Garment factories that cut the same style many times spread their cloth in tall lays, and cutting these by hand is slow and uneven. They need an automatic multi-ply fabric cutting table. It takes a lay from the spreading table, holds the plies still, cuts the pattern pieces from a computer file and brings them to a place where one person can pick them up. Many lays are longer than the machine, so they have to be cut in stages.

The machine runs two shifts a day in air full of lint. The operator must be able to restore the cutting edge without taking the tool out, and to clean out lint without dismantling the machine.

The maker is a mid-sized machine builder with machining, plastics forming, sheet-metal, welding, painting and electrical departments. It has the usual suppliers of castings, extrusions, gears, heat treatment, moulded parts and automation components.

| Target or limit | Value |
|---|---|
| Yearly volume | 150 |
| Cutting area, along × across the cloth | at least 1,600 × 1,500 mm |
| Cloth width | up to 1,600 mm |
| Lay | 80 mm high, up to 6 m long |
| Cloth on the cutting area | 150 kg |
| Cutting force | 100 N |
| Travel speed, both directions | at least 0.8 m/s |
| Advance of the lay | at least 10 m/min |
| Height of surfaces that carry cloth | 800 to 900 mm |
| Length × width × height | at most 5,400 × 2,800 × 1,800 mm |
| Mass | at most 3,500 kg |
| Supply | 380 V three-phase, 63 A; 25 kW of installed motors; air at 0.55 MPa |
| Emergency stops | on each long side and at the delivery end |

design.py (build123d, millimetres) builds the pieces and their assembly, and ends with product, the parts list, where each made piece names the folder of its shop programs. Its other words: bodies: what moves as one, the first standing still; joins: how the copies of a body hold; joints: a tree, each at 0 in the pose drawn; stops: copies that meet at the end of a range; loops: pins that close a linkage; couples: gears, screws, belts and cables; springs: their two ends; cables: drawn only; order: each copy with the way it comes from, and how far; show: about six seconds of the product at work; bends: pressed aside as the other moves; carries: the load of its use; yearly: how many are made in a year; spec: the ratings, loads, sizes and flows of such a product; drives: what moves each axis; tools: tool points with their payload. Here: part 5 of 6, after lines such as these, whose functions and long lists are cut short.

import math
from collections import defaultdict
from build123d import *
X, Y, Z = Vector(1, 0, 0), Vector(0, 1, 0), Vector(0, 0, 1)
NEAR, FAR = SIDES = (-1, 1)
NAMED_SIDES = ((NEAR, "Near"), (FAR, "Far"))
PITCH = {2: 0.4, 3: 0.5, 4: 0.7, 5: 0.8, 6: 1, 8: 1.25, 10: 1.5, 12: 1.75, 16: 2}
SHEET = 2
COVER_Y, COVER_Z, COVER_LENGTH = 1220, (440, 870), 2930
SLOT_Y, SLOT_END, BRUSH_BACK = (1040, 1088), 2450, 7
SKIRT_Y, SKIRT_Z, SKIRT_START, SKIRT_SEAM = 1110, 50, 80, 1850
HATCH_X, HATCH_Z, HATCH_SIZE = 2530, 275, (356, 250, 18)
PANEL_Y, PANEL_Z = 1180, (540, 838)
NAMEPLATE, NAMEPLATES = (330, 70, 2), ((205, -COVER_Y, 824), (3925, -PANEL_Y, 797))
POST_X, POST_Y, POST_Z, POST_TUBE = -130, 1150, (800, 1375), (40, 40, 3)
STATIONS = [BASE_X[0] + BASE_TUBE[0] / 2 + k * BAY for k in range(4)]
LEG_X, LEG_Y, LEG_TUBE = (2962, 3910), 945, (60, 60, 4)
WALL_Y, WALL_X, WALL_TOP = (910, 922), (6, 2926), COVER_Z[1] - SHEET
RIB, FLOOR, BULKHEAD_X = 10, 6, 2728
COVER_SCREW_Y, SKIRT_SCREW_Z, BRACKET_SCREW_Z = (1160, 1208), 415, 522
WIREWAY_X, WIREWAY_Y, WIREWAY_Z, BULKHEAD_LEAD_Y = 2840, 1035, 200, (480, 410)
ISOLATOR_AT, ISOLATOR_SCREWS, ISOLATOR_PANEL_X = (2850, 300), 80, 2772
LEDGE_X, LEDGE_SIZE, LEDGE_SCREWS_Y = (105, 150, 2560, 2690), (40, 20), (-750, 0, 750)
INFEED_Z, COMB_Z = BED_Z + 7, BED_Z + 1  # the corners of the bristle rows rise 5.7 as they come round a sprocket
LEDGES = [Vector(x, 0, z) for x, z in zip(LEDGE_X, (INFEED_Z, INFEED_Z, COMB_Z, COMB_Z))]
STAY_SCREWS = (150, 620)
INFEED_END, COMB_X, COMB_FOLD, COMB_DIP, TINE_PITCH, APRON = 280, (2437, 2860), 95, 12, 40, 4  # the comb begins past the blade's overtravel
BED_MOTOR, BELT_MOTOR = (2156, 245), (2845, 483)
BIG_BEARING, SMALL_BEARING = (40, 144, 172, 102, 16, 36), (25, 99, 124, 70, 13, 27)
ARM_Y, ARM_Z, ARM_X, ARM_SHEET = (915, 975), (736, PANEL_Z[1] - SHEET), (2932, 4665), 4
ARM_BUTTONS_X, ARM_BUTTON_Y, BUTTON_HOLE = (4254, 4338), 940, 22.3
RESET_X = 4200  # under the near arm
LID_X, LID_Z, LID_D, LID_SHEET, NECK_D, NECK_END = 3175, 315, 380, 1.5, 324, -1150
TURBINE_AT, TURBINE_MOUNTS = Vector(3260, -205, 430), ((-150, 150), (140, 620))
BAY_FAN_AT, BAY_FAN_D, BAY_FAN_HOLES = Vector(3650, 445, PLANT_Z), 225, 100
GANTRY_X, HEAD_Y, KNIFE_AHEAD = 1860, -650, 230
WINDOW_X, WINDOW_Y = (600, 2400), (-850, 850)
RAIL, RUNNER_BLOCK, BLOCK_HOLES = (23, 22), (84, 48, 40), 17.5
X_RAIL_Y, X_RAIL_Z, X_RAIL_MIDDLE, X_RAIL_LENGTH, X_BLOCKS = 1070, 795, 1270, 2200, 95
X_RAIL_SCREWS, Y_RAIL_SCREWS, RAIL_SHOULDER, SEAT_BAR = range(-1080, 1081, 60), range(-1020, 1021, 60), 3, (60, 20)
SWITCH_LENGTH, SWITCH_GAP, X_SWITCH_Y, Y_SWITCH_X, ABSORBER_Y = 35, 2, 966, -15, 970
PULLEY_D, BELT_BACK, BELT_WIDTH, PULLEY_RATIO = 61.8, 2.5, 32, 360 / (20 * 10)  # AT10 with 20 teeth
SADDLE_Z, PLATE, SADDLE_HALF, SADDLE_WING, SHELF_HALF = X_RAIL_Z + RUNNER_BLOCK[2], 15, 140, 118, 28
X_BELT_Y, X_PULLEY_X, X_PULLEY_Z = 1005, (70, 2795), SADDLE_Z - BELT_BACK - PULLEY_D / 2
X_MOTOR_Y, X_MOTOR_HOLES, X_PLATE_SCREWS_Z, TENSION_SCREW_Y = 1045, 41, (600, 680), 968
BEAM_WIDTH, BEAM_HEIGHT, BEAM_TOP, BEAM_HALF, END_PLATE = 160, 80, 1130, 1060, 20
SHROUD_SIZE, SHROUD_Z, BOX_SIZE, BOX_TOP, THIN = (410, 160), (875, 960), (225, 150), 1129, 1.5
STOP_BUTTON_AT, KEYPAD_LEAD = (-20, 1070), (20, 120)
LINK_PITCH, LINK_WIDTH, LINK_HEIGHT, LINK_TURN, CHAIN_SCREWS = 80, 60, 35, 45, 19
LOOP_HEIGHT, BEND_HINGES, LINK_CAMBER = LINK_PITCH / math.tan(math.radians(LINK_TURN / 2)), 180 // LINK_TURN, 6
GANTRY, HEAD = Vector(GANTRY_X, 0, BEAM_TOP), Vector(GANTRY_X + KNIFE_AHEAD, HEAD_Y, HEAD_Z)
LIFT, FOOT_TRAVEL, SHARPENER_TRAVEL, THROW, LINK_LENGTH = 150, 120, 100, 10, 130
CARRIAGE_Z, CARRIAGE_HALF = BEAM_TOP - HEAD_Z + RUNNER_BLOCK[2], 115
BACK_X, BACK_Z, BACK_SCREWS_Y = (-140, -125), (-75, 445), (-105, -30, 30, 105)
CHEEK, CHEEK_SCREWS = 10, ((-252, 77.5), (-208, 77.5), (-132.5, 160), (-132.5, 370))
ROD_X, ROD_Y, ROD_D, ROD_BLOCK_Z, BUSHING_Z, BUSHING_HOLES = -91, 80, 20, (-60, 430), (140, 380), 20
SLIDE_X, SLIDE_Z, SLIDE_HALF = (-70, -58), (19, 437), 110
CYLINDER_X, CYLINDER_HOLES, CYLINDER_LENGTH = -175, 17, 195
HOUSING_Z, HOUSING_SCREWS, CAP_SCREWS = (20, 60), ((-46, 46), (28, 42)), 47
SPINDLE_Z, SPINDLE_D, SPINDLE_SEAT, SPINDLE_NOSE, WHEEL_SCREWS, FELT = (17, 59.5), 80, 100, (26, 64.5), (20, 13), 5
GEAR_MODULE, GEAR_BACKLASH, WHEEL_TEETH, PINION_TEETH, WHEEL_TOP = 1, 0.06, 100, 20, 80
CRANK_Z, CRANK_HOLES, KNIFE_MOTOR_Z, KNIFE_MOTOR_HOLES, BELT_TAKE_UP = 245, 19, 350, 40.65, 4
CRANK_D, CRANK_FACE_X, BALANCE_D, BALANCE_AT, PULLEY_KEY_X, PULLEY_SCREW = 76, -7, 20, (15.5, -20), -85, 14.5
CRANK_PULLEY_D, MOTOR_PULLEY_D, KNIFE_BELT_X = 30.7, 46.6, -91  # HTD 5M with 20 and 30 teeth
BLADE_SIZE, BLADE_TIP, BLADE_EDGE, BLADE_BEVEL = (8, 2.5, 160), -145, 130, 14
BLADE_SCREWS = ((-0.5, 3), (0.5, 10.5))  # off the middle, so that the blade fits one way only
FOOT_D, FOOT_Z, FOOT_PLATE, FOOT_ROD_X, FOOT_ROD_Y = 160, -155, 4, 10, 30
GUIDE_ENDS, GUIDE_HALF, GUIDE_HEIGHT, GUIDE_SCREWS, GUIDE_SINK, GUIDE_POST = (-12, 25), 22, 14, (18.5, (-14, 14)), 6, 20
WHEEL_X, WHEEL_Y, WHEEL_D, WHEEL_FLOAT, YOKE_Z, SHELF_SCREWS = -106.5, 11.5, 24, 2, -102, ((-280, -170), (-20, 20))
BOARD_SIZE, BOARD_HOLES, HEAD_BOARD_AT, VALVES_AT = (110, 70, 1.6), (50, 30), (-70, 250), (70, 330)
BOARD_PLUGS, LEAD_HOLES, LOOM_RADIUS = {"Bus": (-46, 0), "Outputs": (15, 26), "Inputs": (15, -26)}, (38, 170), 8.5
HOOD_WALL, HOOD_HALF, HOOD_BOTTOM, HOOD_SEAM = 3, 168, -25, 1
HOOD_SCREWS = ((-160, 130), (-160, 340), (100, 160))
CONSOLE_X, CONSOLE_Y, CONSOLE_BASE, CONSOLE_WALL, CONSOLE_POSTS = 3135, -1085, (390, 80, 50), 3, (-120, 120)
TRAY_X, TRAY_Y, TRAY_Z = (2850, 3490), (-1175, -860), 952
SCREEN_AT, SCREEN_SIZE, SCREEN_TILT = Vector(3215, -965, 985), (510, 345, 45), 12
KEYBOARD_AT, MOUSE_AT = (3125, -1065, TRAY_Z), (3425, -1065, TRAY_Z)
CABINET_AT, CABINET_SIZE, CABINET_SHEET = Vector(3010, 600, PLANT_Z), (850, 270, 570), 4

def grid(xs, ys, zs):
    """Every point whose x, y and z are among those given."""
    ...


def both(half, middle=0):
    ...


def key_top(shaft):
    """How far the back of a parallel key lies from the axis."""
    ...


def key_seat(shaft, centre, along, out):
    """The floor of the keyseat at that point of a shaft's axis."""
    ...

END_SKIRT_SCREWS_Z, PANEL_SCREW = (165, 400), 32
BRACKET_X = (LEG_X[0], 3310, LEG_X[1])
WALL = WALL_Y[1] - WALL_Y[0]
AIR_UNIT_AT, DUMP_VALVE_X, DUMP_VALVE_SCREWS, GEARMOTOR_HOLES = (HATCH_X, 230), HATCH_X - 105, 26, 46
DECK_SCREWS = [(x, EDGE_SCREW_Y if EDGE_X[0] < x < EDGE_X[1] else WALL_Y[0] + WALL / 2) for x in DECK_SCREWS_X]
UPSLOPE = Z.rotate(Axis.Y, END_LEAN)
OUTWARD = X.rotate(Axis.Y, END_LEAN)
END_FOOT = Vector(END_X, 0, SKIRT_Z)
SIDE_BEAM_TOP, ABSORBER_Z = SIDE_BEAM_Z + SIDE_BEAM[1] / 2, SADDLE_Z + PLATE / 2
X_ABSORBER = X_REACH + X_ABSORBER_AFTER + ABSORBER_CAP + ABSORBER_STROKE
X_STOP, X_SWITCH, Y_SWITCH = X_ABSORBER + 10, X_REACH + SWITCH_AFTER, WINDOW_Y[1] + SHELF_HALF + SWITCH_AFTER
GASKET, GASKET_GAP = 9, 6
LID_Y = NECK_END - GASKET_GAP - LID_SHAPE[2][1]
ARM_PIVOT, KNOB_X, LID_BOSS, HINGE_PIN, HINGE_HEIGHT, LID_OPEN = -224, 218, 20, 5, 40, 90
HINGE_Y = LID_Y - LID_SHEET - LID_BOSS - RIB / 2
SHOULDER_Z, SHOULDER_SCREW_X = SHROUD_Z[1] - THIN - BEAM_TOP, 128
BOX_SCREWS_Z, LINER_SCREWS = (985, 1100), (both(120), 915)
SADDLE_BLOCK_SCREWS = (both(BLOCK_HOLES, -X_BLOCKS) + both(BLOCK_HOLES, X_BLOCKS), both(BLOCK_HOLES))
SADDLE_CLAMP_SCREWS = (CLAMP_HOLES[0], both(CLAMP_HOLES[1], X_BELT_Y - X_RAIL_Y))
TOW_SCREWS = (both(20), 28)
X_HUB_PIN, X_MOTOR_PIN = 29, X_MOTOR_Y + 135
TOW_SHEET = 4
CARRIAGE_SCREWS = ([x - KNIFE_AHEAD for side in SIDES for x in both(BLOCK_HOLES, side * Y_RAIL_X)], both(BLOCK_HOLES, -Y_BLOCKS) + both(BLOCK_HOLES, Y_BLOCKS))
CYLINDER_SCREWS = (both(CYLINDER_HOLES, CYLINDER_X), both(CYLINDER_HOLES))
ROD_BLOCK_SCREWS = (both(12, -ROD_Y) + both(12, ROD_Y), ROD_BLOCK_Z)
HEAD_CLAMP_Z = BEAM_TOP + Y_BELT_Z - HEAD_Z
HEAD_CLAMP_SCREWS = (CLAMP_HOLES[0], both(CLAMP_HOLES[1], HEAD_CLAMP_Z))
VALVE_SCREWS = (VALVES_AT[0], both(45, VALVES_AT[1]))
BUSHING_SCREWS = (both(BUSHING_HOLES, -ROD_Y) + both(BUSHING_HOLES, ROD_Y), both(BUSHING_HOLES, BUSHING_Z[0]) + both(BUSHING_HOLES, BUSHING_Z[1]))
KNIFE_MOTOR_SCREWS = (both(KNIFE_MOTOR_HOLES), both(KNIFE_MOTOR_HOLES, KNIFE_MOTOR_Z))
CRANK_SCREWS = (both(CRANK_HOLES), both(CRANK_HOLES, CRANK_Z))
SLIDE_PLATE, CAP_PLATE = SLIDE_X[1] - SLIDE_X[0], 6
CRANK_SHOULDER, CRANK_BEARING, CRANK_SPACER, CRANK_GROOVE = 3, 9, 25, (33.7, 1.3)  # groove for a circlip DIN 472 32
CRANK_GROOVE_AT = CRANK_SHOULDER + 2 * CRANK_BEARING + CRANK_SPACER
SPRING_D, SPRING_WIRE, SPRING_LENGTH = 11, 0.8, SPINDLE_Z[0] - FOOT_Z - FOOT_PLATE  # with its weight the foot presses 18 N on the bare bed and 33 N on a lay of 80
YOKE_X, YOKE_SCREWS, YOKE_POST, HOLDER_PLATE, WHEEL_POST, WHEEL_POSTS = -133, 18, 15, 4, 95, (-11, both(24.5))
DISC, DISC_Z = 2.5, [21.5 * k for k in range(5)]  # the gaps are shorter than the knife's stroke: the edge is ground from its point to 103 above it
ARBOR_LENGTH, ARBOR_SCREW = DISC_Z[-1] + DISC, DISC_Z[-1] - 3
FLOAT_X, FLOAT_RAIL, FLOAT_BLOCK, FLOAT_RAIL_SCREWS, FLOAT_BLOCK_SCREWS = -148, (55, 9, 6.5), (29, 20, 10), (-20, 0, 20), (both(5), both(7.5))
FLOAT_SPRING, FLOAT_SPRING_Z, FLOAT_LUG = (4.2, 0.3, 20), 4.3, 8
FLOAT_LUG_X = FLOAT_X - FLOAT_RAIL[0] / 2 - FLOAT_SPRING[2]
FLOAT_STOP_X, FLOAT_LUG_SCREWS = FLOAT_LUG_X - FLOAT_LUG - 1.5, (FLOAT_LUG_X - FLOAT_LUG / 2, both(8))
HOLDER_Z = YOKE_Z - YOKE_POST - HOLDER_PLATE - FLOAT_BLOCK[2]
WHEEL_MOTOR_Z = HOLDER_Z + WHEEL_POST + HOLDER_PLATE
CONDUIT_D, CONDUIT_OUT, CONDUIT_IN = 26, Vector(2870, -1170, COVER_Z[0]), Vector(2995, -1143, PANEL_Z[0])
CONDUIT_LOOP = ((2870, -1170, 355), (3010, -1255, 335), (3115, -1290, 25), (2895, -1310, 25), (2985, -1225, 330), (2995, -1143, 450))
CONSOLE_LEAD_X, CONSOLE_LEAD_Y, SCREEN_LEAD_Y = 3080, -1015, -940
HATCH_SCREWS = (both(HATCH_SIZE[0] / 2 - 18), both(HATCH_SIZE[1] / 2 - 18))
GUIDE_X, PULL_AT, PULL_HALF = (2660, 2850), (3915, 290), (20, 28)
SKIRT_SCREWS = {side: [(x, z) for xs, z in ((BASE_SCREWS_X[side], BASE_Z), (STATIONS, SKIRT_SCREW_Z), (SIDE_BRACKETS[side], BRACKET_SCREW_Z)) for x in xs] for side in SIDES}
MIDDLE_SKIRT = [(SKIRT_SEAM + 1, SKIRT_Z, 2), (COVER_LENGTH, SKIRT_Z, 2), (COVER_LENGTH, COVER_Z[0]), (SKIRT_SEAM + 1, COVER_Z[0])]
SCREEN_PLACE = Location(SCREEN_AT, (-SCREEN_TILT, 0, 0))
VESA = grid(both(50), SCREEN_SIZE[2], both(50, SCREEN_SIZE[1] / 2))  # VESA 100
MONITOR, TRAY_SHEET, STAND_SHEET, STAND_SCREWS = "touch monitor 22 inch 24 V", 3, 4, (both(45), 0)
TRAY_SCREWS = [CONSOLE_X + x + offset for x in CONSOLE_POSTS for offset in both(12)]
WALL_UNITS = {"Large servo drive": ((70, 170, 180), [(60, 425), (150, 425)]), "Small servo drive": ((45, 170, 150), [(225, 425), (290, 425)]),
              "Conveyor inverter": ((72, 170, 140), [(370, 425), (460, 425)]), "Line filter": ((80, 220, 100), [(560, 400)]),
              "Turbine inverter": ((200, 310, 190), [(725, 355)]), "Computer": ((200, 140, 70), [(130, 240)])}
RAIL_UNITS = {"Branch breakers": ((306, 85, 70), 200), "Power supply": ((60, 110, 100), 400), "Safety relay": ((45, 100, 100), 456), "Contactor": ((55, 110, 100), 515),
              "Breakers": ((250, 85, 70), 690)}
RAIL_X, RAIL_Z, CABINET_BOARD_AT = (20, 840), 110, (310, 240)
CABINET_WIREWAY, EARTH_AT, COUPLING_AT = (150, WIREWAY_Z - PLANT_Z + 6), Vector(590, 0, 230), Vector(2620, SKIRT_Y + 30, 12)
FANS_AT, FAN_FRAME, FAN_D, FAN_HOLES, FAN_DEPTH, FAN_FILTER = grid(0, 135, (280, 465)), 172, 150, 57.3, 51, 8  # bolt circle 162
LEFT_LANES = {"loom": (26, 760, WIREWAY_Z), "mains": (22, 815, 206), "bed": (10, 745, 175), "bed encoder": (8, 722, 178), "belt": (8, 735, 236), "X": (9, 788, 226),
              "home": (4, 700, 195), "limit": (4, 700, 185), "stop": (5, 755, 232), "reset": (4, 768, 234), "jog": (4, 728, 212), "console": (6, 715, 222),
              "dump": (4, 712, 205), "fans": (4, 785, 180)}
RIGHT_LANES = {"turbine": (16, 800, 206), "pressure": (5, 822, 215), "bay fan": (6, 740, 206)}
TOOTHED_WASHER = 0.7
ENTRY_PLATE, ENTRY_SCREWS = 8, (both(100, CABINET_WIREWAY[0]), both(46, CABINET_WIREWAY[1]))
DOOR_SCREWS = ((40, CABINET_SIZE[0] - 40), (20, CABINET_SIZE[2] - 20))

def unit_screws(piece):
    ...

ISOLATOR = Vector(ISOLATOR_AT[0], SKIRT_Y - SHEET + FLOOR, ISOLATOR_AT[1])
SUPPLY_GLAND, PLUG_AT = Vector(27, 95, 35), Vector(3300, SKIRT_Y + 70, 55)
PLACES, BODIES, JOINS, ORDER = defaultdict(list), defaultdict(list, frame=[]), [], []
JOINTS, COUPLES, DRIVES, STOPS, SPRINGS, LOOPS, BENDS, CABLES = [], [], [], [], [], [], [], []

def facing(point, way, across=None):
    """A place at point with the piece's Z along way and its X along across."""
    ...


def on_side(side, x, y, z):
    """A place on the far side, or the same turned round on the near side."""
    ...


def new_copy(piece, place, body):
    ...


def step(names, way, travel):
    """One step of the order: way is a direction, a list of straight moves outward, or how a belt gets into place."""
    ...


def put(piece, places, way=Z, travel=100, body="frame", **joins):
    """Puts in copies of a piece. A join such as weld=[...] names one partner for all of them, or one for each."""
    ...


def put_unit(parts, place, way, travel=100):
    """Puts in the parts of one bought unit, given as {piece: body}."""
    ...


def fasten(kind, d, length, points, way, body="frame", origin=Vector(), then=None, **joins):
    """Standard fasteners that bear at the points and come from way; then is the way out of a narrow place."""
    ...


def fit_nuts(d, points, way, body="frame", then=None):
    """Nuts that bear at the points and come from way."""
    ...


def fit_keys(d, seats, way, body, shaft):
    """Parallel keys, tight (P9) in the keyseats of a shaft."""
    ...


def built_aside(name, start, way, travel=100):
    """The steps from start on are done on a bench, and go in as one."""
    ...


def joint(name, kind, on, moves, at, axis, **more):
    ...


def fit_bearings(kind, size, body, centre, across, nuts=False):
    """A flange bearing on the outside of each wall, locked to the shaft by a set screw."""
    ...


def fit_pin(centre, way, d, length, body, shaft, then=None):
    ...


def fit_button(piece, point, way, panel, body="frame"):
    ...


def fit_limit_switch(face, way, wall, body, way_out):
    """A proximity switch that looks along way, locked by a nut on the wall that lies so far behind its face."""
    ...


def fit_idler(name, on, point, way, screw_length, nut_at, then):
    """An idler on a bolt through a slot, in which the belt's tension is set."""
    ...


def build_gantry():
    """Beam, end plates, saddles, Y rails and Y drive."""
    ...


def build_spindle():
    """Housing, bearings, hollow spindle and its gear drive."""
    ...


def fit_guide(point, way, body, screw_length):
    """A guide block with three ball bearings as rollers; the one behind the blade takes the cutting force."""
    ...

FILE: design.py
def build_lift():
    """All that goes up and down with the knife."""
    put("Slide plate", [HEAD + X * SLIDE_X[0]], body="lift")
    put("Ball bushing", [HEAD + p for p in grid(ROD_X, both(ROD_Y), BUSHING_Z)], -X, 30, "lift")
    fasten("Cap screw", 6, 20, grid(SLIDE_X[1], *BUSHING_SCREWS), X, "lift", HEAD)
    axis, motor_at = HEAD + Z * CRANK_Z, HEAD + Vector(SLIDE_X[1], 0, KNIFE_MOTOR_Z)
    rings = {"Crank bearing outer ring": "lift", "Crank bearing inner ring": "crank"}
    housing = put("Crank housing", [facing(axis + X * SLIDE_X[0], X)], X, 30, "lift")
    fasten("Cap screw", 4, 16, grid(SLIDE_X[1] + 8, *CRANK_SCREWS), X, "lift", HEAD)
    rear = put_unit(rings, facing(axis + X * (SLIDE_X[0] + CRANK_SHOULDER), X), X, 60)
    put("Crank spacer", [facing(axis + X * (SLIDE_X[0] + CRANK_SHOULDER + CRANK_BEARING), X)], X, 50, "lift")
    front = put_unit(rings, facing(axis + X * (SLIDE_X[0] + CRANK_GROOVE_AT - CRANK_BEARING), X), X, 20)
    put("Crank circlip", [facing(axis + X * (SLIDE_X[0] + CRANK_GROOVE_AT), X)], X, 15, "lift", snap=housing)
    crank = put("Crank", [facing(axis + X * CRANK_FACE_X, X)], X, 100, "crank")
    for outer, inner in (rear, front):
        JOINS.extend([[outer, housing[0], "press"], [inner, crank[0], "press"]])
    pin_at = axis - Z * THROW
    pin = put("Crank pin", [facing(pin_at + X * CRANK_FACE_X, X)], X, 20, "crank", press=crank)
    put("Crank washer", [facing(axis + X * SLIDE_X[0], X)], -X, 40, "crank")
    fit_keys(15, [key_seat(15, axis + X * PULLEY_KEY_X, X, Y)], [Y * 8, -X * 40], "crank", crank)
    crank_pulley = put("Crank pulley", [facing(axis + X * KNIFE_BELT_X, X)], -X, 40, "crank")
    fasten("Set screw", 5, 6, [axis + Vector(KNIFE_BELT_X + PULLEY_SCREW, key_top(15) + 6)], Y, "crank")

    start, ball_at = len(ORDER), pin_at - Z * LINK_LENGTH
    build_spindle()
    put("Guide post", [facing(HEAD + p, -Z) for p in grid(*GUIDE_SCREWS, SPINDLE_Z[0])], -Z, 20, "spindle")
    fit_guide(HEAD + Z * (SPINDLE_Z[0] - GUIDE_POST), -Z, "spindle", 16)
    foot_start, foot_top = len(ORDER), FOOT_Z + FOOT_PLATE
    put("Presser foot", [HEAD + Z * FOOT_Z], body="foot")
    fit_guide(HEAD + Z * foot_top, Z, "foot", 12)
    seats = [HEAD + p for p in grid(FOOT_ROD_X, both(FOOT_ROD_Y), foot_top)]
    put("Foot rod", seats, Z, 30, "foot")
    fasten("Countersunk screw", 4, 12, grid(FOOT_ROD_X, both(FOOT_ROD_Y), FOOT_Z), -Z, "foot", HEAD)
    for spring, seat in zip(put("Foot spring", seats, Z, 230, "foot"), seats):
        SPRINGS.append({"copy": spring, "from": ["foot", seat], "to": ["spindle", seat + Z * SPRING_LENGTH]})
    built_aside("presser foot", foot_start, -Z, 110)
    put("Stop washer", [HEAD + p for p in grid(FOOT_ROD_X, both(FOOT_ROD_Y), WHEEL_TOP)], Z, 20, "foot")
    fasten("Cap screw", 4, 8, grid(FOOT_ROD_X, both(FOOT_ROD_Y), WHEEL_TOP + 1), Z, "foot", HEAD)
    knife_start = len(ORDER)
    put("Knife bar", [HEAD], body="knife")
    put_unit({"Swivel stud": "knife", "Swivel socket": "link"}, ball_at, Z, 20)
    link = put("Knife link", [pin_at], Z, 20, "link")
    outer, inner = put_unit({"Link bearing outer ring": "link", "Link bearing inner ring": "crank"}, facing(pin_at - X * 3.5, X), X, 15)
    JOINS.extend([[outer, link[0], "press"], [inner, pin[0], "press"]])
    put("Link circlip", [facing(pin_at + X * 3.5, X)], X, 15, "link", snap=link)
    built_aside("knife", knife_start, Z, 240)
    put("Blade", [facing(HEAD + Z * BLADE_TIP, -Y)], -Z, 180, "knife")  # from below, through foot and guides, as when it is changed
    fasten("Cap screw", 3, 6, [(x, BLADE_SIZE[1] / 2, z) for x, z in BLADE_SCREWS], Y, "knife", HEAD, then=Y * 90)
    built_aside("spindle", start, X, 40)
    put("Stop washer", [facing(pin_at + X * 3.5, X)], X, 100, "crank")
    fasten("Cap screw", 4, 8, [pin_at + X * 4.5], X, "crank")
    fasten("Cap screw", 6, 25, grid(SLIDE_X[0], *HOUSING_SCREWS), -X, "lift", HEAD)

    motor = put_unit({"Knife motor": "lift", "Knife motor shaft": "knife rotor"}, facing(motor_at, X, Z), X, 60)
    fasten("Cap screw", 8, 30, grid(SLIDE_X[1] + 10, *KNIFE_MOTOR_SCREWS), X, "lift", HEAD)
    fit_nuts(8, [HEAD + p for p in grid(SLIDE_X[0], *KNIFE_MOTOR_SCREWS)], -X, "lift")
    pulley_at = HEAD + Vector(KNIFE_BELT_X, 0, KNIFE_MOTOR_Z)
    motor_pulley = put("Motor pulley", [facing(pulley_at, X, Z)], -X, 40, "knife rotor")
    fasten("Set screw", 5, 6, [pulley_at + Vector(PULLEY_SCREW, 0, key_top(19) + 6)], Z, "knife rotor")
    belt = put("Knife belt", [axis + X * KNIFE_BELT_X], "wound", body="lift")
    joint("crank", "hinge", "lift", "crank", axis - X * 45, X)
    joint("knife rotor", "hinge", "lift", "knife rotor", motor_at, X)
    joint("link", "hinge", "crank", "link", pin_at, X)
    joint("stroke", "slide", "spindle", "knife", HEAD + Z * 40, Z, range=[0, 2 * THROW])
    joint("foot", "slide", "spindle", "foot", HEAD, Z, range=[0, FOOT_TRAVEL])
    LOOPS.append({"between": ["link", "knife"], "at": ball_at, "axis": X, "type": "ball"})
    STOPS.append({"joint": "foot", "at": 0, "between": ["Stop washer-1", "Steering wheel-1"]})
    STOPS.append({"joint": "foot", "at": FOOT_TRAVEL, "between": ["Blade guide-2", "Blade guide-1"]})
    COUPLES.append({"follows": "knife rotor", "drive": "crank", "between": motor_pulley + crank_pulley, "belt": belt[0]})
    DRIVES.append({"joint": "crank", "by": motor, "rated": 3, "peak": 9, "speed": 27000, "brake": False})


def build_sharpener():
    """Near the end of the cylinder's stroke the vee between the wheels meets the running blade, and the wheels give way against their spring."""
    put("Sharpener shelf", [HEAD + Z * BACK_Z[0]], body="carriage")
    yoke_at, holder_at, plate_at = (HEAD + Vector(x, 0, z) for x, z in ((YOKE_X, YOKE_Z), (WHEEL_X, HOLDER_Z), (WHEEL_X, WHEEL_MOTOR_Z)))
    cylinder = put_unit({"Sharpener cylinder": "carriage", "Sharpener rods": "sharpener"}, yoke_at, -Z, 30)
    fasten("Cap screw", 4, 30, grid(*SHELF_SCREWS, YOKE_Z), -Z, "carriage", HEAD)
    put("Yoke post", [facing(yoke_at + Y * y, -Z) for y in both(YOKE_SCREWS)], -Z, 20, "sharpener")
    joint("sharpener", "slide", "carriage", "sharpener", yoke_at + Z * 10, X, range=[0, SHARPENER_TRAVEL])
    DRIVES.append({"joint": "sharpener", "by": cylinder, "rated": 160, "peak": 220, "speed": 200, "brake": False})
    start, wheels = len(ORDER), ((NEAR, "near wheel", 0.5), (FAR, "far wheel", DISC + 1))
    holder = put("Wheel holder", [holder_at], body="wheel float")
    fasten("Dowel pin", 3, 16, grid(0, both(WHEEL_Y), -HOLDER_PLATE), Z, "wheel float", holder_at, press=holder)
    level = HEAD + Z * HOLDER_Z
    rail = put("Float rail", [level + X * FLOAT_X], Z, 20, "wheel float")
    fasten("Cap screw", 3, 6, grid(FLOAT_RAIL_SCREWS, 0, FLOAT_RAIL[2] - 3.5), Z, "wheel float", level + X * FLOAT_X)
    put("Float block", [level + X * FLOAT_X], -X, 90, "sharpener")
    stop = fasten("Dowel pin", 3, 10, [(FLOAT_STOP_X, 0, -HOLDER_PLATE)], Z, "wheel float", level, press=holder)
    seat, deck = level + Vector(FLOAT_LUG_X, 0, FLOAT_SPRING_Z), FLOAT_BLOCK[2] + HOLDER_PLATE
    lug_start = len(ORDER)
    lug = put("Float lug", [level], body="sharpener")
    pin = fasten("Dowel pin", 3, FLOAT_LUG + FLOAT_SPRING[2] - WHEEL_FLOAT, [seat - X * FLOAT_LUG], X, "sharpener", press=lug)
    spring = put("Float spring", [facing(seat, X)], X, 30, "sharpener")
    built_aside("float spring", lug_start, Z, 30)
    put("Float plate", [level + Z * FLOAT_BLOCK[2]], Z, 20, "sharpener")
    fasten("Cap screw", 3, 6, grid(*FLOAT_BLOCK_SCREWS, deck), Z, "sharpener", level + X * FLOAT_X)
    fasten("Cap screw", 3, 8, grid(*FLOAT_LUG_SCREWS, deck), Z, "sharpener", level)
    joint("wheel float", "slide", "sharpener", "wheel float", level + X * FLOAT_X, X, range=[-WHEEL_FLOAT, 0])
    SPRINGS.append({"copy": spring[0], "from": ["sharpener", seat], "to": ["wheel float", seat + X * FLOAT_SPRING[2]]})
    STOPS.append({"joint": "wheel float", "at": 0, "between": stop + lug})
    STOPS.append({"joint": "wheel float", "at": -WHEEL_FLOAT, "between": rail + pin})
    step([new_copy("Diamond wheel", facing(holder_at + Vector(0, side * WHEEL_Y, rise), Z, Y * side), name) for side, name, rise in wheels], Z, 20)
    put("Wheel post", [holder_at + p for p in grid(*WHEEL_POSTS, 0)], Z, 90, "wheel float")
    motors_start = len(ORDER)
    put("Wheel motor plate", [plate_at], body="wheel float")
    for side, name, rise in wheels:
        motor_at = plate_at + Y * side * WHEEL_Y
        motor = put_unit({"Wheel motor": "wheel float", "Wheel motor shaft": name}, motor_at, Z, 40)
        fasten("Cap screw", 2, 6, grid(both(8.5), 0, -HOLDER_PLATE), -Z, "wheel float", motor_at)
        joint(name, "hinge", "wheel float", name, motor_at, Z * side)
        DRIVES.append({"joint": name, "by": motor, "rated": 0.006, "peak": 0.018, "speed": 42000, "brake": False})
    built_aside("wheel motors", motors_start, Z, 30)
    fasten("Cap screw", 4, 10, grid(*WHEEL_POSTS, 0), Z, "wheel float", plate_at)
    for side, name, rise in wheels:
        fasten("Set screw", 3, 3, [holder_at + Vector(0, side * (WHEEL_Y + 4.5), rise + ARBOR_SCREW)], Y * side, name)
    built_aside("wheels", start, -Z, 110)
    fasten("Cap screw", 4, 10, grid(0, both(YOKE_SCREWS), -YOKE_POST - HOLDER_PLATE), -Z, "sharpener", yoke_at)


def fit_board(point, way, across, body):
    holes = [point + across * u + way.cross(across) * v for u in both(BOARD_HOLES[0]) for v in both(BOARD_HOLES[1])]
    put("Board post", [facing(p, way) for p in holes], way, 20, body)
    put("IO board", [facing(point + way * 10, way, across)], way, 20, body)
    fasten("Cap screw", 3, 6, holes, way, body, way * (10 + BOARD_SIZE[2]))


def build_head():
    """The head, run in on a bench before it goes on the beam. Its screws go in with thread locker."""
    build_lift()
    put("Lift rod", [HEAD + p for p in grid(ROD_X, both(ROD_Y), BACK_Z[0])], Z, 500, "carriage")
    for way, z, damper_z in ((-Z, ROD_BLOCK_Z[0], ROD_BLOCK_Z[0] + 15), (Z, ROD_BLOCK_Z[1], ROD_BLOCK_Z[1] - 25)):
        dampers = put("Lift damper", [HEAD + p for p in grid(ROD_X, both(ROD_Y), damper_z)], way, 50, "carriage")
        put("Rod block", [HEAD + p for p in grid(ROD_X, both(ROD_Y), z)], way, 40, "carriage", glue=dampers)
        fasten("Set screw", 6, 6, grid(ROD_X + 16, both(ROD_Y), z), X, "carriage", HEAD)
    start = len(ORDER)
    put("Back plate", [HEAD + X * BACK_X[0]], body="carriage")
    put("Carriage plate", [HEAD + Z * CARRIAGE_Z], -X, 30, "carriage")
    fasten("Cap screw", 6, 25, grid(BACK_X[1], BACK_SCREWS_Y, CARRIAGE_Z + PLATE / 2), X, "carriage", HEAD)
    built_aside("carriage", start, -X, 40)
    fasten("Cap screw", 6, 25, grid(BACK_X[0], *ROD_BLOCK_SCREWS), -X, "carriage", HEAD)
    cylinder = put_unit({"Lift cylinder": "carriage", "Lift piston rod": "lift"}, HEAD + Vector(CYLINDER_X, 0, CARRIAGE_Z + PLATE), -X, 200)
    fasten("Cap screw", 6, 25, grid(*CYLINDER_SCREWS, CARRIAGE_Z), -Z, "carriage", HEAD)
    put("Lift arm", [HEAD + Vector(CYLINDER_X, 0, SLIDE_Z[1])], Z, 30, "lift")
    fasten("Cap screw", 6, 25, grid(SLIDE_X[0] + SLIDE_PLATE / 2, both(12), SLIDE_Z[1] + 12), Z, "lift", HEAD)
    fasten("Cap screw", 8, 25, [(CYLINDER_X, 0, SLIDE_Z[1] + 12)], Z, "lift", HEAD)
    for side in SIDES:
        face = side * (CARRIAGE_HALF + CHEEK)
        put("Head cheek", [HEAD + Y * (face - side * CHEEK / 2)], Y * side, 30, "carriage")
        fasten("Cap screw", 6, 20, [(x, face, z) for x, z in CHEEK_SCREWS], Y * side, "carriage", HEAD)
        put("Hood post", [facing(HEAD + Vector(x, face, z), Y * side) for x, z in HOOD_SCREWS], Y * side, 20, "carriage")
    start = len(ORDER)
    build_sharpener()
    built_aside("sharpener", start, [-Z * 2, -X * 0.1, -Z * 60])
    fasten("Cap screw", 5, 16, grid(BACK_X[0] + PLATE / 2, both(38), BACK_Z[0] - CAP_PLATE), -Z, "carriage", HEAD)
    joint("Z", "slide", "carriage", "lift", HEAD + Vector(ROD_X, 0, 260), Z, range=[-LIFT, 0])
    STOPS.append({"joint": "Z", "at": -LIFT, "between": ["Ball bushing-1", "Lift damper-1"]})
    STOPS.append({"joint": "Z", "at": 0, "between": ["Ball bushing-2", "Lift damper-3"]})
    # 330 N down, on the rod's side, and 440 N up; a pilot check valve holds it, not a brake
    DRIVES.append({"joint": "Z", "by": cylinder, "rated": 330, "peak": 440, "speed": 300, "brake": True})


def fit_head():
    put("Belt clamp", [facing(HEAD + Vector(BACK_X[0] - BELT_BACK, 0, HEAD_CLAMP_Z), X)], -Z, 100, "carriage")
    start = len(ORDER)
    build_head()
    built_aside("head", start, [Z * 1, X * 250])
    fasten("Cap screw", 6, 16, grid(*CARRIAGE_SCREWS, CARRIAGE_Z + PLATE - 6.5), Z, "carriage", HEAD, then=[Z * 300, -X * 200])
    fasten("Cap screw", 5, 20, grid(BACK_X[1] - 4, *HEAD_CLAMP_SCREWS), X, "carriage", HEAD, then=X * 300)
    put("Valve block", [facing(HEAD + Vector(BACK_X[0], *VALVES_AT), -X)], -X, 60, "carriage")
    fasten("Cap screw", 4, 25, grid(BACK_X[0] - 15, *VALVE_SCREWS), -X, "carriage", HEAD)
    fit_board(HEAD + Vector(BACK_X[0], *HEAD_BOARD_AT), -X, Z, "carriage")


def fit_hood():
    for side, half in ((NEAR, "Near hood half"), (FAR, "Far hood half")):
        put(half, [HEAD], [Y * side * 10, Z * 560], body="carriage")
        fasten("Button screw", 5, 10, [(x, side * HOOD_HALF, z) for x, z in HOOD_SCREWS], Y * side, "carriage", HEAD)


def fit_gantry_covers():
    for side in SIDES:
        out, start = Y * side, len(ORDER)
        level = lambda z: [on_side(side, GANTRY_X, BEAM_HALF, z)]
        cover = put("Carriage cover", level(SHROUD_Z[1] - THIN), body="gantry")
        put("Carriage cover top", level(SHROUD_Z[1] - THIN), Z, 20, "gantry", weld=cover)
        built_aside(f"carriage cover {side}", start, out, 170)
        fasten("Button screw", 4, 10, grid(both(SHOULDER_SCREW_X, GANTRY_X), side * X_RAIL_Y, SHROUD_Z[1]), Z, "gantry")
        put("Carriage cover back", level(SHROUD_Z[0]), -out, 30, "gantry")
        fasten("Button screw", 4, 10, grid(LINER_SCREWS[0], side * (BEAM_HALF - THIN), LINER_SCREWS[1]), -out, "gantry", X * GANTRY_X)
        start = len(ORDER)
        box = put("Button box", level(SHROUD_Z[1]), body="gantry")
        top = put("Button box top" if side == NEAR else "Far box top", level(BOX_TOP - THIN), Z, 20, "gantry", weld=box)
        if side == NEAR:
            put("Keypad", level(BOX_TOP), Z, 20, "gantry", glue=top)
        fit_button("Stop button", Vector(GANTRY_X - side * STOP_BUTTON_AT[0], side * (BEAM_HALF + BOX_SIZE[1]), STOP_BUTTON_AT[1]), out, THIN, "gantry")
        built_aside(f"button box {side}", start, out, 170)
        for end in SIDES:
            fasten("Button screw", 4, 10, grid(GANTRY_X + end * BOX_SIZE[0] / 2, side * X_RAIL_Y, BOX_SCREWS_Z), X * end, "gantry")


def chain_rolled(name, links, count):
    """Angles of an energy chain's hinges when so many more links lie in its lower run. One hinge in each run finds its own."""
    bent, hinges = lambda k, lower: lower < k <= lower + BEND_HINGES, range(2, sum(links) + BEND_HINGES)
    return {f"{name} {k}": LINK_TURN * (bent(k, links[0] + count) - bent(k, links[0])) for k in hinges if k != hinges[-3]}


def fit_energy_chain(name, fixed, moving, anchor, along, lower, upper):
    """A chain whose fixed end is screwed down at anchor, with so many links before and after its bend. Gives the way through it."""
    axis = along.cross(Z)
    headings = [0] * lower + [LINK_TURN * k for k in range(1, BEND_HINGES)] + [180] * upper

    def fit_end(seat, way, body):
        put("Chain end", [facing(seat - way * (LINK_PITCH / 2) + Z * (LINK_HEIGHT / 2), Z, way)], "opened", body=body)
        fasten("Button screw", 4, 8, [seat + axis * offset + Z * 2.5 for offset in both(CHAIN_SCREWS)], Z, body)

    fit_end(anchor, along, fixed)
    pivot, body = anchor + along * (LINK_PITCH / 2) + Z * (LINK_HEIGHT / 2), fixed
    passage = [(body, pivot)]
    for k, heading in enumerate(headings, 1):
        way, link = along.rotate(Axis((0, 0, 0), axis), heading), f"{name} {k}"
        bent = LINK_TURN * (lower < k <= lower + BEND_HINGES)
        put("Inner link" if k % 2 else "Outer link", [facing(pivot, axis.cross(way), way)], "opened", body=link)
        free = {"slack" if body == fixed else "limp": True}  # all hinges are alike; the stops inside the links are left off
        joint(link, "hinge", body, link, pivot, axis, range=[-LINK_CAMBER - bent, LINK_TURN + 1 - bent], **free)
        pivot, body = pivot + way * LINK_PITCH, link
        passage.append((body, pivot))
    fit_end(pivot - along * (LINK_PITCH / 2) - Z * (LINK_HEIGHT / 2), -along, moving)
    LOOPS.append({"between": [body, moving], "at": pivot, "axis": axis})
    return passage


def fit_x_axis():
    """Rails, cross shaft and motor; then the belts are threaded, the gantry is lowered onto its blocks and the belts are clamped."""
    for end in SIDES:  # two absorbers take the 45 J of a gantry that coasts in at full speed, and stop the blade short of the comb
        seats = lambda reach: [facing(p, X * -end, Z) for p in grid(X_RAIL_MIDDLE + end * reach, both(ABSORBER_Y), ABSORBER_Z)]
        for side, absorber, nut in zip(SIDES, seats(X_ABSORBER), seats(X_STOP)):
            put("Shock absorber", [absorber], [X * -end * 80, Y * side * 300])
            put("Absorber nut", [nut], [X * -end * 40, Y * side * 300])
        face = Vector(X_RAIL_MIDDLE + end * X_SWITCH, -X_SWITCH_Y, SADDLE_Z - SWITCH_GAP)
        fit_limit_switch(face, Z, face.Z - SIDE_BEAM_TOP - POST_TUBE[1], "frame", -Y * 300)
    put("X rail", grid(X_RAIL_MIDDLE, both(X_RAIL_Y), X_RAIL_Z))
    fasten("Cap screw", 6, 25, grid(X_RAIL_SCREWS, both(X_RAIL_Y), X_RAIL_Z + RAIL[1] - 9), Z, origin=X * X_RAIL_MIDDLE)
    for x in both(X_BLOCKS, GANTRY_X):
        put("Runner block", grid(x, both(X_RAIL_Y), X_RAIL_Z), [X * 680, Z * 100], body="gantry")
    centre, pulleys, idlers = Vector(X_PULLEY_X[1], 0, X_PULLEY_Z), [], []
    shaft = put("Cross shaft", [centre], Y, 2450, "X drive")
    fit_bearings("Small", SMALL_BEARING, "X drive", centre, Z)
    for side, name in NAMED_SIDES:
        pulleys += put("X pulley", [facing(centre + Y * side * X_BELT_Y, Y * -side, Z)], Y * side, 260, "X drive")
        fit_pin(centre + Y * side * (X_BELT_Y - X_HUB_PIN), Z, 8, 45, "X drive", shaft)
        put("Idler pillar", [facing((X_PULLEY_X[0], side * WALL_Y[1], X_PULLEY_Z), Y * side)], Y * side, 300)
        idlers.append(fit_idler(f"{name.lower()} X idler", "frame", Vector(X_PULLEY_X[0], side * X_BELT_Y, X_PULLEY_Z), Y * side, 130, X_BELT_Y - WALL_Y[0], Z * 100))
    fasten("Cap screw", 8, 55, grid(0, both(TENSION_SCREW_Y), X_PULLEY_Z), -X)
    put("X motor plate", [centre - Y * X_MOTOR_Y], -Y, 200)
    fasten("Cap screw", 8, 25, grid(STATIONS[-1] - RIB / 2, PLATE / 2 - X_MOTOR_Y, X_PLATE_SCREWS_Z), -X, then=[-X * 30, -Z * 120, -Y * 250])
    motor = put_unit({"X motor": "frame", "X motor hub": "X drive"}, facing(centre - Y * X_MOTOR_Y, -Y, Z), -Y, 200)
    fasten("Cap screw", 8, 20, grid(both(X_MOTOR_HOLES), -X_MOTOR_Y - 12, both(X_MOTOR_HOLES)), -Y, origin=centre)
    fit_pin(centre - Y * X_MOTOR_PIN, Z, 8, 45, "X drive", shaft)
    clamps = put("Belt clamp", grid(GANTRY_X, both(X_BELT_Y), SADDLE_Z - BELT_BACK), body="gantry")
    belts = put("X belt", grid(X_PULLEY_X[0], both(X_BELT_Y), X_PULLEY_Z), "threaded")
    start = len(ORDER)
    build_gantry()
    built_aside("gantry", start, Z, 100)
    for side in SIDES:
        saddle = on_side(side, GANTRY_X, X_RAIL_Y, SADDLE_Z + PLATE)
        fasten("Cap screw", 6, 16, [(saddle * Pos(p)).position for p in grid(*SADDLE_BLOCK_SCREWS, -6.5)], Z, "gantry", then=[Z * 20, X * 400])
        fasten("Cap screw", 5, 20, [(saddle * Pos(p)).position for p in grid(*SADDLE_CLAMP_SCREWS, -4)], Z, "gantry", then=[Z * 20, X * 400])
    put("Tow bracket", [on_side(NEAR, GANTRY_X, X_RAIL_Y, SADDLE_Z + PLATE)], [Z * 85, -Y * 200], body="gantry")
    fasten("Cap screw", 5, 14, grid(TOW_SCREWS[0], -X_RAIL_Y - TOW_SCREWS[1], SADDLE_Z + PLATE + TOW_SHEET), Z, "gantry", X * GANTRY_X, then=[Z * 20, -Y * 200])
    joint("X", "slide", "frame", "gantry", (GANTRY_X, -X_RAIL_Y, X_RAIL_Z), X, range=[x - HEAD.X for x in WINDOW_X])
    COUPLES.append({"follows": "X drive", "drive": "X", "ratio": PULLEY_RATIO, "between": [pulleys[0], clamps[0]], "belt": belts[0]})
    for (side, name), idler, pulley, belt in zip(NAMED_SIDES, idlers, pulleys, belts):
        COUPLES.append({"follows": f"{name.lower()} X idler", "drive": "X drive", "between": [idler, pulley], "belt": belt})
    DRIVES.append({"joint": "X", "by": motor, "rated": 1400, "peak": 2000, "speed": 1000, "brake": False})  # the motor could pull 4200; its drive is limited to what one belt's clamp holds


# ---------------------------------------------------------------- assembly of electrics, covers and console
def fit_cabinet():
    back = CABINET_AT + Y * CABINET_SHEET
    put("Bulkhead grommet", [facing(p, X) for p in grid(BULKHEAD_X + FLOOR, BULKHEAD_LEAD_Y, WIREWAY_Z)], [X * 30, Z * 750], snap=["Bulkhead-1"])
    for piece, (size, spots) in WALL_UNITS.items():
        put(piece, [back + Vector(x, 0, z) for x, z in spots], [Y * 5, Z * (200 - spots[0][1]), Y * 650])
        fasten("Button screw", 4, 8, unit_screws(piece), Y, origin=CABINET_AT + Y * 3, then=[Y * 200, -Z * 30, Y * 60])
    fit_board(back + Vector(CABINET_BOARD_AT[0], 0, CABINET_BOARD_AT[1]), Y, X, "frame")
    rail = put("Top-hat rail", [back + Vector(RAIL_X[0], 0, RAIL_Z)], Y, 600)
    fasten("Button screw", 4, 8, grid((RAIL_X[0] + 12, RAIL_X[1] - 12), 1, RAIL_Z), Y, origin=back)
    for piece, (size, x) in RAIL_UNITS.items():
        put(piece, [back + Vector(x, 0, RAIL_Z)], Y, 600, snap=rail)
    put("Earth lug", [facing(back + EARTH_AT, Y, -Z)], Y, 600)
    fasten("Cap screw", 6, 16, [back + EARTH_AT + Y * 2], Y)
    put("Toothed washer", [facing(CABINET_AT + EARTH_AT, -Y)], [-Y * 12, X * 1200])
    fit_nuts(6, [CABINET_AT + EARTH_AT - Y * TOOTHED_WASHER], -Y, then=[-Y * 3, X * 1200])
    left, right, up = CABINET_AT - X * CABINET_SHEET, CABINET_AT + X * (CABINET_SIZE[0] + CABINET_SHEET), [-X * 100, Z * 750]
    put("Left entry plate", [left - X * ENTRY_PLATE], up)
    fasten("Cap screw", 4, 12, grid(-ENTRY_PLATE, *ENTRY_SCREWS), -X, origin=left, then=up)
    put("Right entry plate", [right], X, 900)
    fasten("Cap screw", 4, 12, grid(ENTRY_PLATE, *ENTRY_SCREWS), X, origin=right)
    screws = [fan + p for fan in FANS_AT for p in grid(0, both(FAN_HOLES), both(FAN_HOLES))]
    put("Cabinet fan", [facing(left + fan, -X) for fan in FANS_AT], up)  # they blow filtered air in, on the side away from the turbine
    put("Fan filter", [facing(left + fan - X * FAN_DEPTH, -X) for fan in FANS_AT], up)
    fasten("Cap screw", 4, 65, screws, -X, origin=left - X * (FAN_DEPTH + FAN_FILTER), then=up)
    put("Fan filter", [facing(right + fan, X) for fan in FANS_AT], X, 900)
    fasten("Cap screw", 4, 12, screws, X, origin=right + X * FAN_FILTER)
    put("Cabinet door", [CABINET_AT + Y * CABINET_SIZE[1]], Y, 400)
    fasten("Button screw", 4, 8, grid(DOOR_SCREWS[0], CABINET_SIZE[1] + SHEET, DOOR_SCREWS[1]), Y, origin=CABINET_AT)
    for piece, x in zip(("Stop button", "Jog button"), ARM_BUTTONS_X):
        fit_button(piece, Vector(x, -ARM_BUTTON_Y, ARM_Z[1]), Z, ARM_SHEET)
    fit_button("Reset button", Vector(RESET_X, -ARM_BUTTON_Y, ARM_Z[0]), -Z, ARM_SHEET)


def fit_skirts():
    hatch_at = Vector(HATCH_X, -SKIRT_Y, HATCH_Z)
    put("Infeed skirt", [(SKIRT_START, 0, SKIRT_Z)], -X, 300)
    fasten("Button screw", 5, 10, grid(SKIRT_START, both(WALL_Y[0] + WALL / 2), END_SKIRT_SCREWS_Z), -X)
    for side, name in NAMED_SIDES:
        out, y = Y * side, side * (SKIRT_Y - SHEET / 2)
        put("Front skirt", [(SKIRT_START, y, SKIRT_Z)], out, 150)
        start = len(ORDER)
        middle = put(f"{name} middle skirt", [(MIDDLE_SKIRT[0][0], y, SKIRT_Z)], out, 150)
        if side == NEAR:
            put("Screw boss", [facing(hatch_at + p, out) for p in grid(HATCH_SCREWS[0], 0, HATCH_SCREWS[1])], out, 20, weld=middle)
            built_aside("hatch skirt", start, out, 150)
        start = len(ORDER)
        rear = put(f"{name} rear skirt", [(ARM_X[0], y, SKIRT_Z)], out, 150)
        if side == NEAR:
            put("Arm pillar", [(LID_X + ARM_PIVOT, HINGE_Y, LID_Z)], out, 20, weld=rear)
            put("Knob pillar", [facing((LID_X + KNOB_X, -SKIRT_Y, LID_Z), out)], out, 20, weld=rear)
            put("Skirt pull", [facing((PULL_AT[0], -SKIRT_Y, PULL_AT[1]), out)], out, 30, snap=rear)
            built_aside("near rear skirt", start, out, 150)
        fasten("Button screw", 5, 10, [(x, side * SKIRT_Y, z) for x, z in SKIRT_SCREWS[side]], out)
    put("Hatch", [facing(hatch_at, -Y)], -Y, 150)
    fasten("Button screw", 5, 10, grid(HATCH_SCREWS[0], -HATCH_SIZE[2], HATCH_SCREWS[1]), -Y, origin=hatch_at)
    put("Isolator", [facing(ISOLATOR, Y)], Y, 100)
    fasten("Cap screw", 5, 12, grid(0, 3, both(ISOLATOR_SCREWS)), Y, origin=ISOLATOR)
    put("Mains plug", [facing(PLUG_AT, X)], Y, 400)
    put("Air coupling", [facing(COUPLING_AT, Y)], Y, 200)


def fit_lid():
    """The filter's lid swings outward on an upright pin."""
    start, axis, hinge = len(ORDER), Vector(LID_X, 0, LID_Z), Vector(LID_X + ARM_PIVOT, HINGE_Y, LID_Z)
    lid = put("Filter lid", [facing(axis + Y * LID_Y, Y)], body="lid")
    put("Lid boss", [facing(axis + Y * (LID_Y - LID_SHEET), -Y)], -Y, 20, "lid", weld=lid)
    gasket = put("Lid gasket", [facing(axis + Y * (NECK_END - GASKET_GAP), Y)], Y, 40, "lid", glue=lid)
    arm = put("Lid arm", [facing(axis + Y * (HINGE_Y + RIB / 2), -Y)], -Y, 30, "lid")
    fasten("Button screw", 10, 25, [axis + Y * (HINGE_Y - RIB / 2)], -Y, "lid")
    built_aside("lid", start, -Y, 100)
    fit_pin(hinge, Z, HINGE_PIN, HINGE_HEIGHT, "lid", arm)
    knob_at = axis + Vector(KNOB_X, NECK_END - GASKET_GAP - LID_SHEET)
    knob = put("Lid knob", [facing(knob_at, -Y)], -Y, 40, "lid knob")
    joint("lid knob", "screw", "frame", "lid knob", knob_at, -Y, pitch=PITCH[10], range=[0, 11 * 360], comes_out=True, holds_by=knob + lid)
    joint("lid", "hinge", "frame", "lid", hinge, -Z, range=[0, LID_OPEN], after={"lid knob": 180}, holds_by="hand")
    STOPS.append({"joint": "lid", "at": 0, "between": [gasket[0], "Filter neck-1"]})
    STOPS.append({"joint": "lid", "at": LID_OPEN, "between": [arm[0], "Arm pillar-1"]})

def fit_covers():
    put("Infeed plate", [(0, 0, INFEED_Z)])
    put("Comb", [(COMB_X[0], 0, COMB_Z)])
    fasten("Countersunk screw", 4, 12, [top + Vector(0, y, APRON) for top in LEDGES for y in LEDGE_SCREWS_Y], Z)
    covers = []
    for side, name in NAMED_SIDES:
        out, start = Y * side, len(ORDER)
        brush = lambda way: [facing((0, side * X_RAIL_Y - way * (X_RAIL_Y - SLOT_Y[0]), WALL_TOP - BRUSH_BACK / 2), Z * way)]
        deck = put(f"{name} deck", [(0, side * WALL_Y[0], COVER_Z[1])])
        if side == FAR:
            put("Stack guide", [(GUIDE_X[0], WALL_Y[1] + 8, COVER_Z[1])], weld=deck)
        brushes = put("Slot brush", brush(side), [out * 2, Z * 30], glue=deck)
        built_aside(f"{name.lower()} deck", start, [Z * 15, -out * 100, X * 4700])
        fasten("Button screw", 5, 10, [(x, side * y, COVER_Z[1]) for x, y in DECK_SCREWS], Z)
        start = len(ORDER)
        covers += put(f"{name} side cover", [(0, side * COVER_Y, COVER_Z[0])])
        put("Side cover sill", [facing((0, side * COVER_Y, COVER_Z[0] + SHEET / 2), Z * -side)], -Z, 20, weld=covers[-1:])
        put("Side cover end", [on_side(side, COVER_LENGTH - SHEET / 2, COVER_Y, COVER_Z[0])], X, 20, weld=covers[-1:])
        brushes = brushes + put("Slot brush", brush(-side), -Z, 20, glue=covers[-1:])
        BENDS.extend([strip, leg] for strip in brushes for leg in (("Gantry end plate-1", "Loom duct-1") if side == NEAR else ("Gantry end plate-2",)))
        built_aside(f"{name.lower()} side cover", start, out, 300)
        for y, z, way in zip(COVER_SCREW_Y, COVER_Z, (-Z, Z)):
            fasten("Button screw", 5, 10, grid(STATIONS, side * y, z), way)
        covers += put(f"{name} unloader panel", [(ARM_X[0], side * PANEL_Y, PANEL_Z[0])], out, 300)
        fasten("Button screw", 5, 10, grid(BRACKET_X[2:] if side == NEAR else LEG_X, -side * CONSOLE_Y, PANEL_Z[1]), Z)
        fasten("Button screw", 5, 10, grid(LEG_X, side * (PANEL_Y - PANEL_SCREW), PANEL_Z[0]), -Z, then=out * 100)
    put("End panel", [facing(END_FOOT, OUTWARD)], [X * 65, -Z * 40, X * 225])
    fasten("Button screw", 5, 10, [END_FOOT + Y * y + UPSLOPE * s + OUTWARD * SHEET for y in both(LEG_Y) for s in STAY_SCREWS], OUTWARD)
    put("Nameplate", [facing(p, -Y) for p in NAMEPLATES], -Y, 20, glue=covers)


def fit_console():
    top = PANEL_Z[1] + CONSOLE_BASE[2]
    put("Panel grommet", [(CONSOLE_LEAD_X, CONSOLE_LEAD_Y, PANEL_Z[1])], snap=["Near unloader panel-1"])
    start = len(ORDER)
    base = put("Console base", [(CONSOLE_X, CONSOLE_Y, top - CONSOLE_BASE[2] / 2)])
    put("Console post", grid([CONSOLE_X + x for x in CONSOLE_POSTS], CONSOLE_Y, top), weld=base)
    built_aside("console base", start, Z)
    fasten("Cap screw", 5, 12, grid(BRACKET_X[:2], CONSOLE_Y, PANEL_Z[1] + CONSOLE_WALL), Z, then=Z * 100)
    tray = put("Keyboard tray", [(TRAY_X[0], TRAY_Y[0], TRAY_Z)])
    fasten("Button screw", 5, 10, grid(TRAY_SCREWS, CONSOLE_Y, TRAY_Z), Z)
    put("Tray grommet", [(CONSOLE_LEAD_X, SCREEN_LEAD_Y, TRAY_Z)], snap=tray)
    put("Screen stand", [SCREEN_AT])
    fasten("Cap screw", 5, 14, grid(*STAND_SCREWS, TRAY_Z + STAND_SHEET - SCREEN_AT.Z), Z, origin=SCREEN_AT)
    fit_nuts(5, [SCREEN_AT + p for p in grid(*STAND_SCREWS, TRAY_Z - TRAY_SHEET - SCREEN_AT.Z)], -Z, then=[-Z * 25, Y * 200, Z * 100])
    behind = Y.rotate(Axis.X, -SCREEN_TILT)
    put_unit({"Screen back": "frame", "Screen bezel": "frame", "Screen glass": "frame"}, SCREEN_PLACE, -behind, 50)
    fasten("Cap screw", 4, 12, [(SCREEN_PLACE * Pos(p + Y * STAND_SHEET)).position for p in VESA], behind)
    put("Keyboard", [KEYBOARD_AT], Z, 400, rests=tray)
    put("Mouse", [MOUSE_AT], rests=tray)


# ---------------------------------------------------------------- cables and air lines but for the hanging conduit
POWER, SIGNAL, AIR = "#e07818 plastic", "#70747a plastic", "#2a7de0 plastic"


def on(body, *points, origin=Vector()):
    """Corners of a cable; the run that leads to each lies on this body."""
    return [(body, origin + Vector(p)) for p in points]


def cable(d, finish, corners, bend=None):
    """A cable in straight runs from corner to corner; each bend takes so much of the runs beside it."""
    bend, through = bend or 3.5 * d, []
    for k, ((before, a), (body, b)) in enumerate(zip(corners, corners[1:])):
        way, first, last = (b - a).normalized(), k == 0, k == len(corners) - 2
        start, end = a if first else a + way * bend, b if last else b - way * bend
        points = [start, end] if (end - start).dot(way) > 6 else [a if first else b if last else (a + b) / 2]
        through += [[body, p, way] for p in points]
    CABLES.append({"d": d, "finish": finish, "through": through})


def strand(corners, place):
    """The way of one of the six cables that lie round the middle line of a loom."""
    ways = [(b - a).normalized() for (_, a), (_, b) in zip(corners, corners[1:])]
    aside, shifted = (Z * LOOM_RADIUS).rotate(Axis.X, 60 * place), []
    for (body, point), before, after in zip(corners, ways[:1] + ways, ways + ways[-1:]):
        mitre = aside.dot(after) / (1 + before.dot(after))
        shifted.append((body, point + aside - before * mitre))
        aside -= (before + after) * mitre
    return shifted


def terminal(piece, copy=0):
    """Where wires meet a unit in the cabinet from the front."""
    if piece in RAIL_UNITS:
        (width, height, depth), x = RAIL_UNITS[piece]
        return CABINET_AT + Vector(x, CABINET_SHEET + depth, RAIL_Z)
    if piece in BOARD_PLUGS:
        u, v = BOARD_PLUGS[piece]
        return CABINET_AT + Vector(CABINET_BOARD_AT[0] + u, CABINET_SHEET + 10 + BOARD_SIZE[2], CABINET_BOARD_AT[1] - v)
    (width, height, depth), spots = WALL_UNITS[piece]
    return CABINET_AT + Vector(spots[copy][0], CABINET_SHEET + depth, spots[copy][1] + 40 - height / 2)


def from_cabinet(start, lane, drive=False):
    """From a terminal down to its lane in the cabinet's wireway. Motor cables leave their drive from below."""
    if drive:
        return on("frame", start - Vector(0, 2, 16), (start.X, lane.Y, lane.Z))
    return on("frame", start, (start.X, lane.Y, start.Z), (start.X, lane.Y, lane.Z))


def wire_cabinet():
    drives = [(piece, copy) for piece in ("Large servo drive", "Small servo drive", "Conveyor inverter") for copy in (0, 1)]
    for d, finish, level, shift, units in ((14, "black rubber", 845, 8, [("Breakers",), ("Line filter",), ("Contactor",), ("Branch breakers",)]),
                                           (4, SIGNAL, 725, -16, [("Breakers",), ("Power supply",), ("Safety relay",), ("Contactor",)]),
                                           (4, SIGNAL, 722, 8, [("Power supply",), ("Bus",), ("Computer",)]),
                                           (4, SIGNAL, 732, -8, [("Safety relay",), ("Bus",)]),
                                           (4, SIGNAL, 812, 22, [("Safety relay",), *drives, ("Turbine inverter",)]),
                                           (4, SIGNAL, 818, 0, [("Computer",), *drives, ("Turbine inverter",)])):
        for first, second in zip(units, units[1:]):
            a, b = terminal(*first) + Vector(-d / 2, 0, shift), terminal(*second) + Vector(d / 2, 0, shift)
            cable(d, finish, on("frame", a, (a.X, level, a.Z), (b.X, level, b.Z), b))
    for d, x, unit in zip((7,) * 6 + (12,), (-126, -72, -36, -18, 20, 72, 126), [*drives, ("Turbine inverter",)]):
        a, b = terminal("Branch breakers") + X * x, terminal(*unit) - Z * 8
        cable(d, "black rubber", on("frame", a, (a.X, 840, a.Z), (b.X, 840, b.Z), b))


def wire_frame():
    def run(lane, finish, start, x, *points):
        """From a terminal through its place in an entry plate as far as x, and on through the points."""
        d, y, z = (LEFT_LANES | RIGHT_LANES)[lane]
        cable(d, finish, from_cabinet(start, Vector(x, y, z), finish == POWER) + on("frame", (x, y, z), *points))

    gland = (facing(ISOLATOR, Y) * Pos(SUPPLY_GLAND)).position
    cable(27, "black rubber", on("frame", PLUG_AT, (gland.X, gland.Y, 14), gland))
    (d, y, z), inlet = LEFT_LANES["mains"], terminal("Breakers") + X * 60
    cable(d, "black rubber", on("frame", ISOLATOR, (ISOLATOR.X, y, ISOLATOR.Z), (2935, y, z), (inlet.X, y, z), inlet))
    turbine = TURBINE_AT + Vector(80, 280, 180)
    run("turbine", POWER, terminal("Turbine inverter"), 3935, (3935, 800, turbine.Z), (3935, turbine.Y, turbine.Z), turbine)
    run("pressure", SIGNAL, terminal("Turbine inverter") + X * 40, 3908, (3908, 822, turbine.Z), (3908, turbine.Y + 30, turbine.Z), turbine + Y * 30)
    fan = BAY_FAN_AT + Vector(BAY_FAN_D / 2 + 3, 0, 60)
    run("bay fan", "black rubber", terminal("Breakers") + X * 100, 3900, (3900, fan.Y, fan.Z), fan)
    lower, upper = (CABINET_AT + fan + Vector(-CABINET_SHEET - 25, 50) for fan in FANS_AT)
    run("fans", SIGNAL, terminal("Power supply") + X * 15, lower.X, lower - Z * 70)
    cable(4, SIGNAL, on("frame", lower + Z * 70, upper - Z * 70))
    earth = CABINET_AT + EARTH_AT + Vector(0, CABINET_SHEET + 4.5, -28)
    cable(7, "#9acd32 plastic", on("frame", (earth.X, earth.Y + 12, CABINET_AT.Z + RAIL_Z + 42.5), earth))
    air, dump = (Vector(x, -WALL_Y[1] - 26, AIR_UNIT_AT[1]) for x in (AIR_UNIT_AT[0], DUMP_VALVE_X))
    cable(8, AIR, on("frame", COUPLING_AT, (COUPLING_AT.X, air.Y, 4), (COUPLING_AT.X, air.Y, air.Z), air + X * 25))
    cable(8, AIR, on("frame", air - X * 25, dump + X * 18))
    run("dump", SIGNAL, terminal("Safety relay") - X * 14, 2812, (2812, -1008, 205), (dump.X, -1008, 205), (dump.X, -978, 250), (dump.X, -978, 272), (dump.X, -962, 272))
    power_y, encoder_y = BULKHEAD_LEAD_Y
    run("bed", POWER, terminal("Conveyor inverter", 1), 2785, *grid((2785, 2400), power_y, WIREWAY_Z), (2400, 690, BED_MOTOR[1]), (BED_MOTOR[0] + 133, 690, BED_MOTOR[1]))
    run("bed encoder", SIGNAL, terminal("Computer") + X * 40, 2802, *grid((2802, 2400), encoder_y, WIREWAY_Z), *grid(BED_MOTOR[0], (encoder_y, 450), BED_MOTOR[1]))
    run("belt", POWER, terminal("Conveyor inverter"), BELT_MOTOR[0], (BELT_MOTOR[0], 720, BELT_MOTOR[1] - 123))
    run("X", POWER, terminal("Large servo drive"), 2820, (2820, -958, 220), (2820, -958, 480), (X_PULLEY_X[1], -1173, 480), (X_PULLEY_X[1], -1173, X_PULLEY_Z - 255))
    for end, lane in zip(SIDES, ("home", "limit")):
        switch = Vector(X_RAIL_MIDDLE + end * X_SWITCH, -X_SWITCH_Y, SADDLE_Z - SWITCH_GAP - SWITCH_LENGTH)
        y, low, high = -938 - 3 * end, LEFT_LANES[lane][2], SIDE_BEAM_TOP + 5.5
        run(lane, SIGNAL, terminal("Inputs") + X * 3 * end, 2818, (2818, y, low), (2750, y, low), (2750, y, high), (switch.X - 45 * end, y, high), (switch.X - 40 * end, switch.Y, high),
            (switch.X, switch.Y, high), switch)
    (stop, jog), reset = (Vector(x, -ARM_BUTTON_Y, ARM_Z[1] - 34) for x in ARM_BUTTONS_X), Vector(RESET_X - 9.5, -ARM_BUTTON_Y, ARM_Z[0] + 26)
    for lane, start, x, y, z, ends in (("stop", terminal("Safety relay"), 2945, -962, 770, [stop + (-35, -22, -32), stop - Z * 32, stop]),
                                       ("jog", terminal("Inputs") + X * 9, 2938, -964, 758, [jog + (-35, -24, -44), jog - Z * 44, jog]),
                                       ("reset", terminal("Safety relay") + X * 14, 2952, reset.Y, reset.Z, [reset])):
        run(lane, SIGNAL, start, x, (x, -908, LEFT_LANES[lane][2]), (x, -908, z), (x, y, z), *ends)
    conduit = [CONDUIT_OUT + Z * 12, *CONDUIT_LOOP, CONDUIT_IN + Z * 12]
    cable(CONDUIT_D, "black rubber", on("frame", *conduit), 80)
    run("console", SIGNAL, terminal("Computer") - X * 40, 2860, (2860, -950, 222), (2860, -950, 490), CONDUIT_OUT + Z * 50, conduit[0])
    cable(6, SIGNAL, on("frame", conduit[-1], CONDUIT_IN + Z * 160, *grid(CONSOLE_LEAD_X, CONSOLE_LEAD_Y, (760, 880)), *grid(CONSOLE_LEAD_X, SCREEN_LEAD_Y, (900, 980))))


LOOM = (9, 7, 8, 7, 8, 6, 5)  # knife servo, C servo, Y servo, bus, air, stop circuit and, in the middle, the Y limits
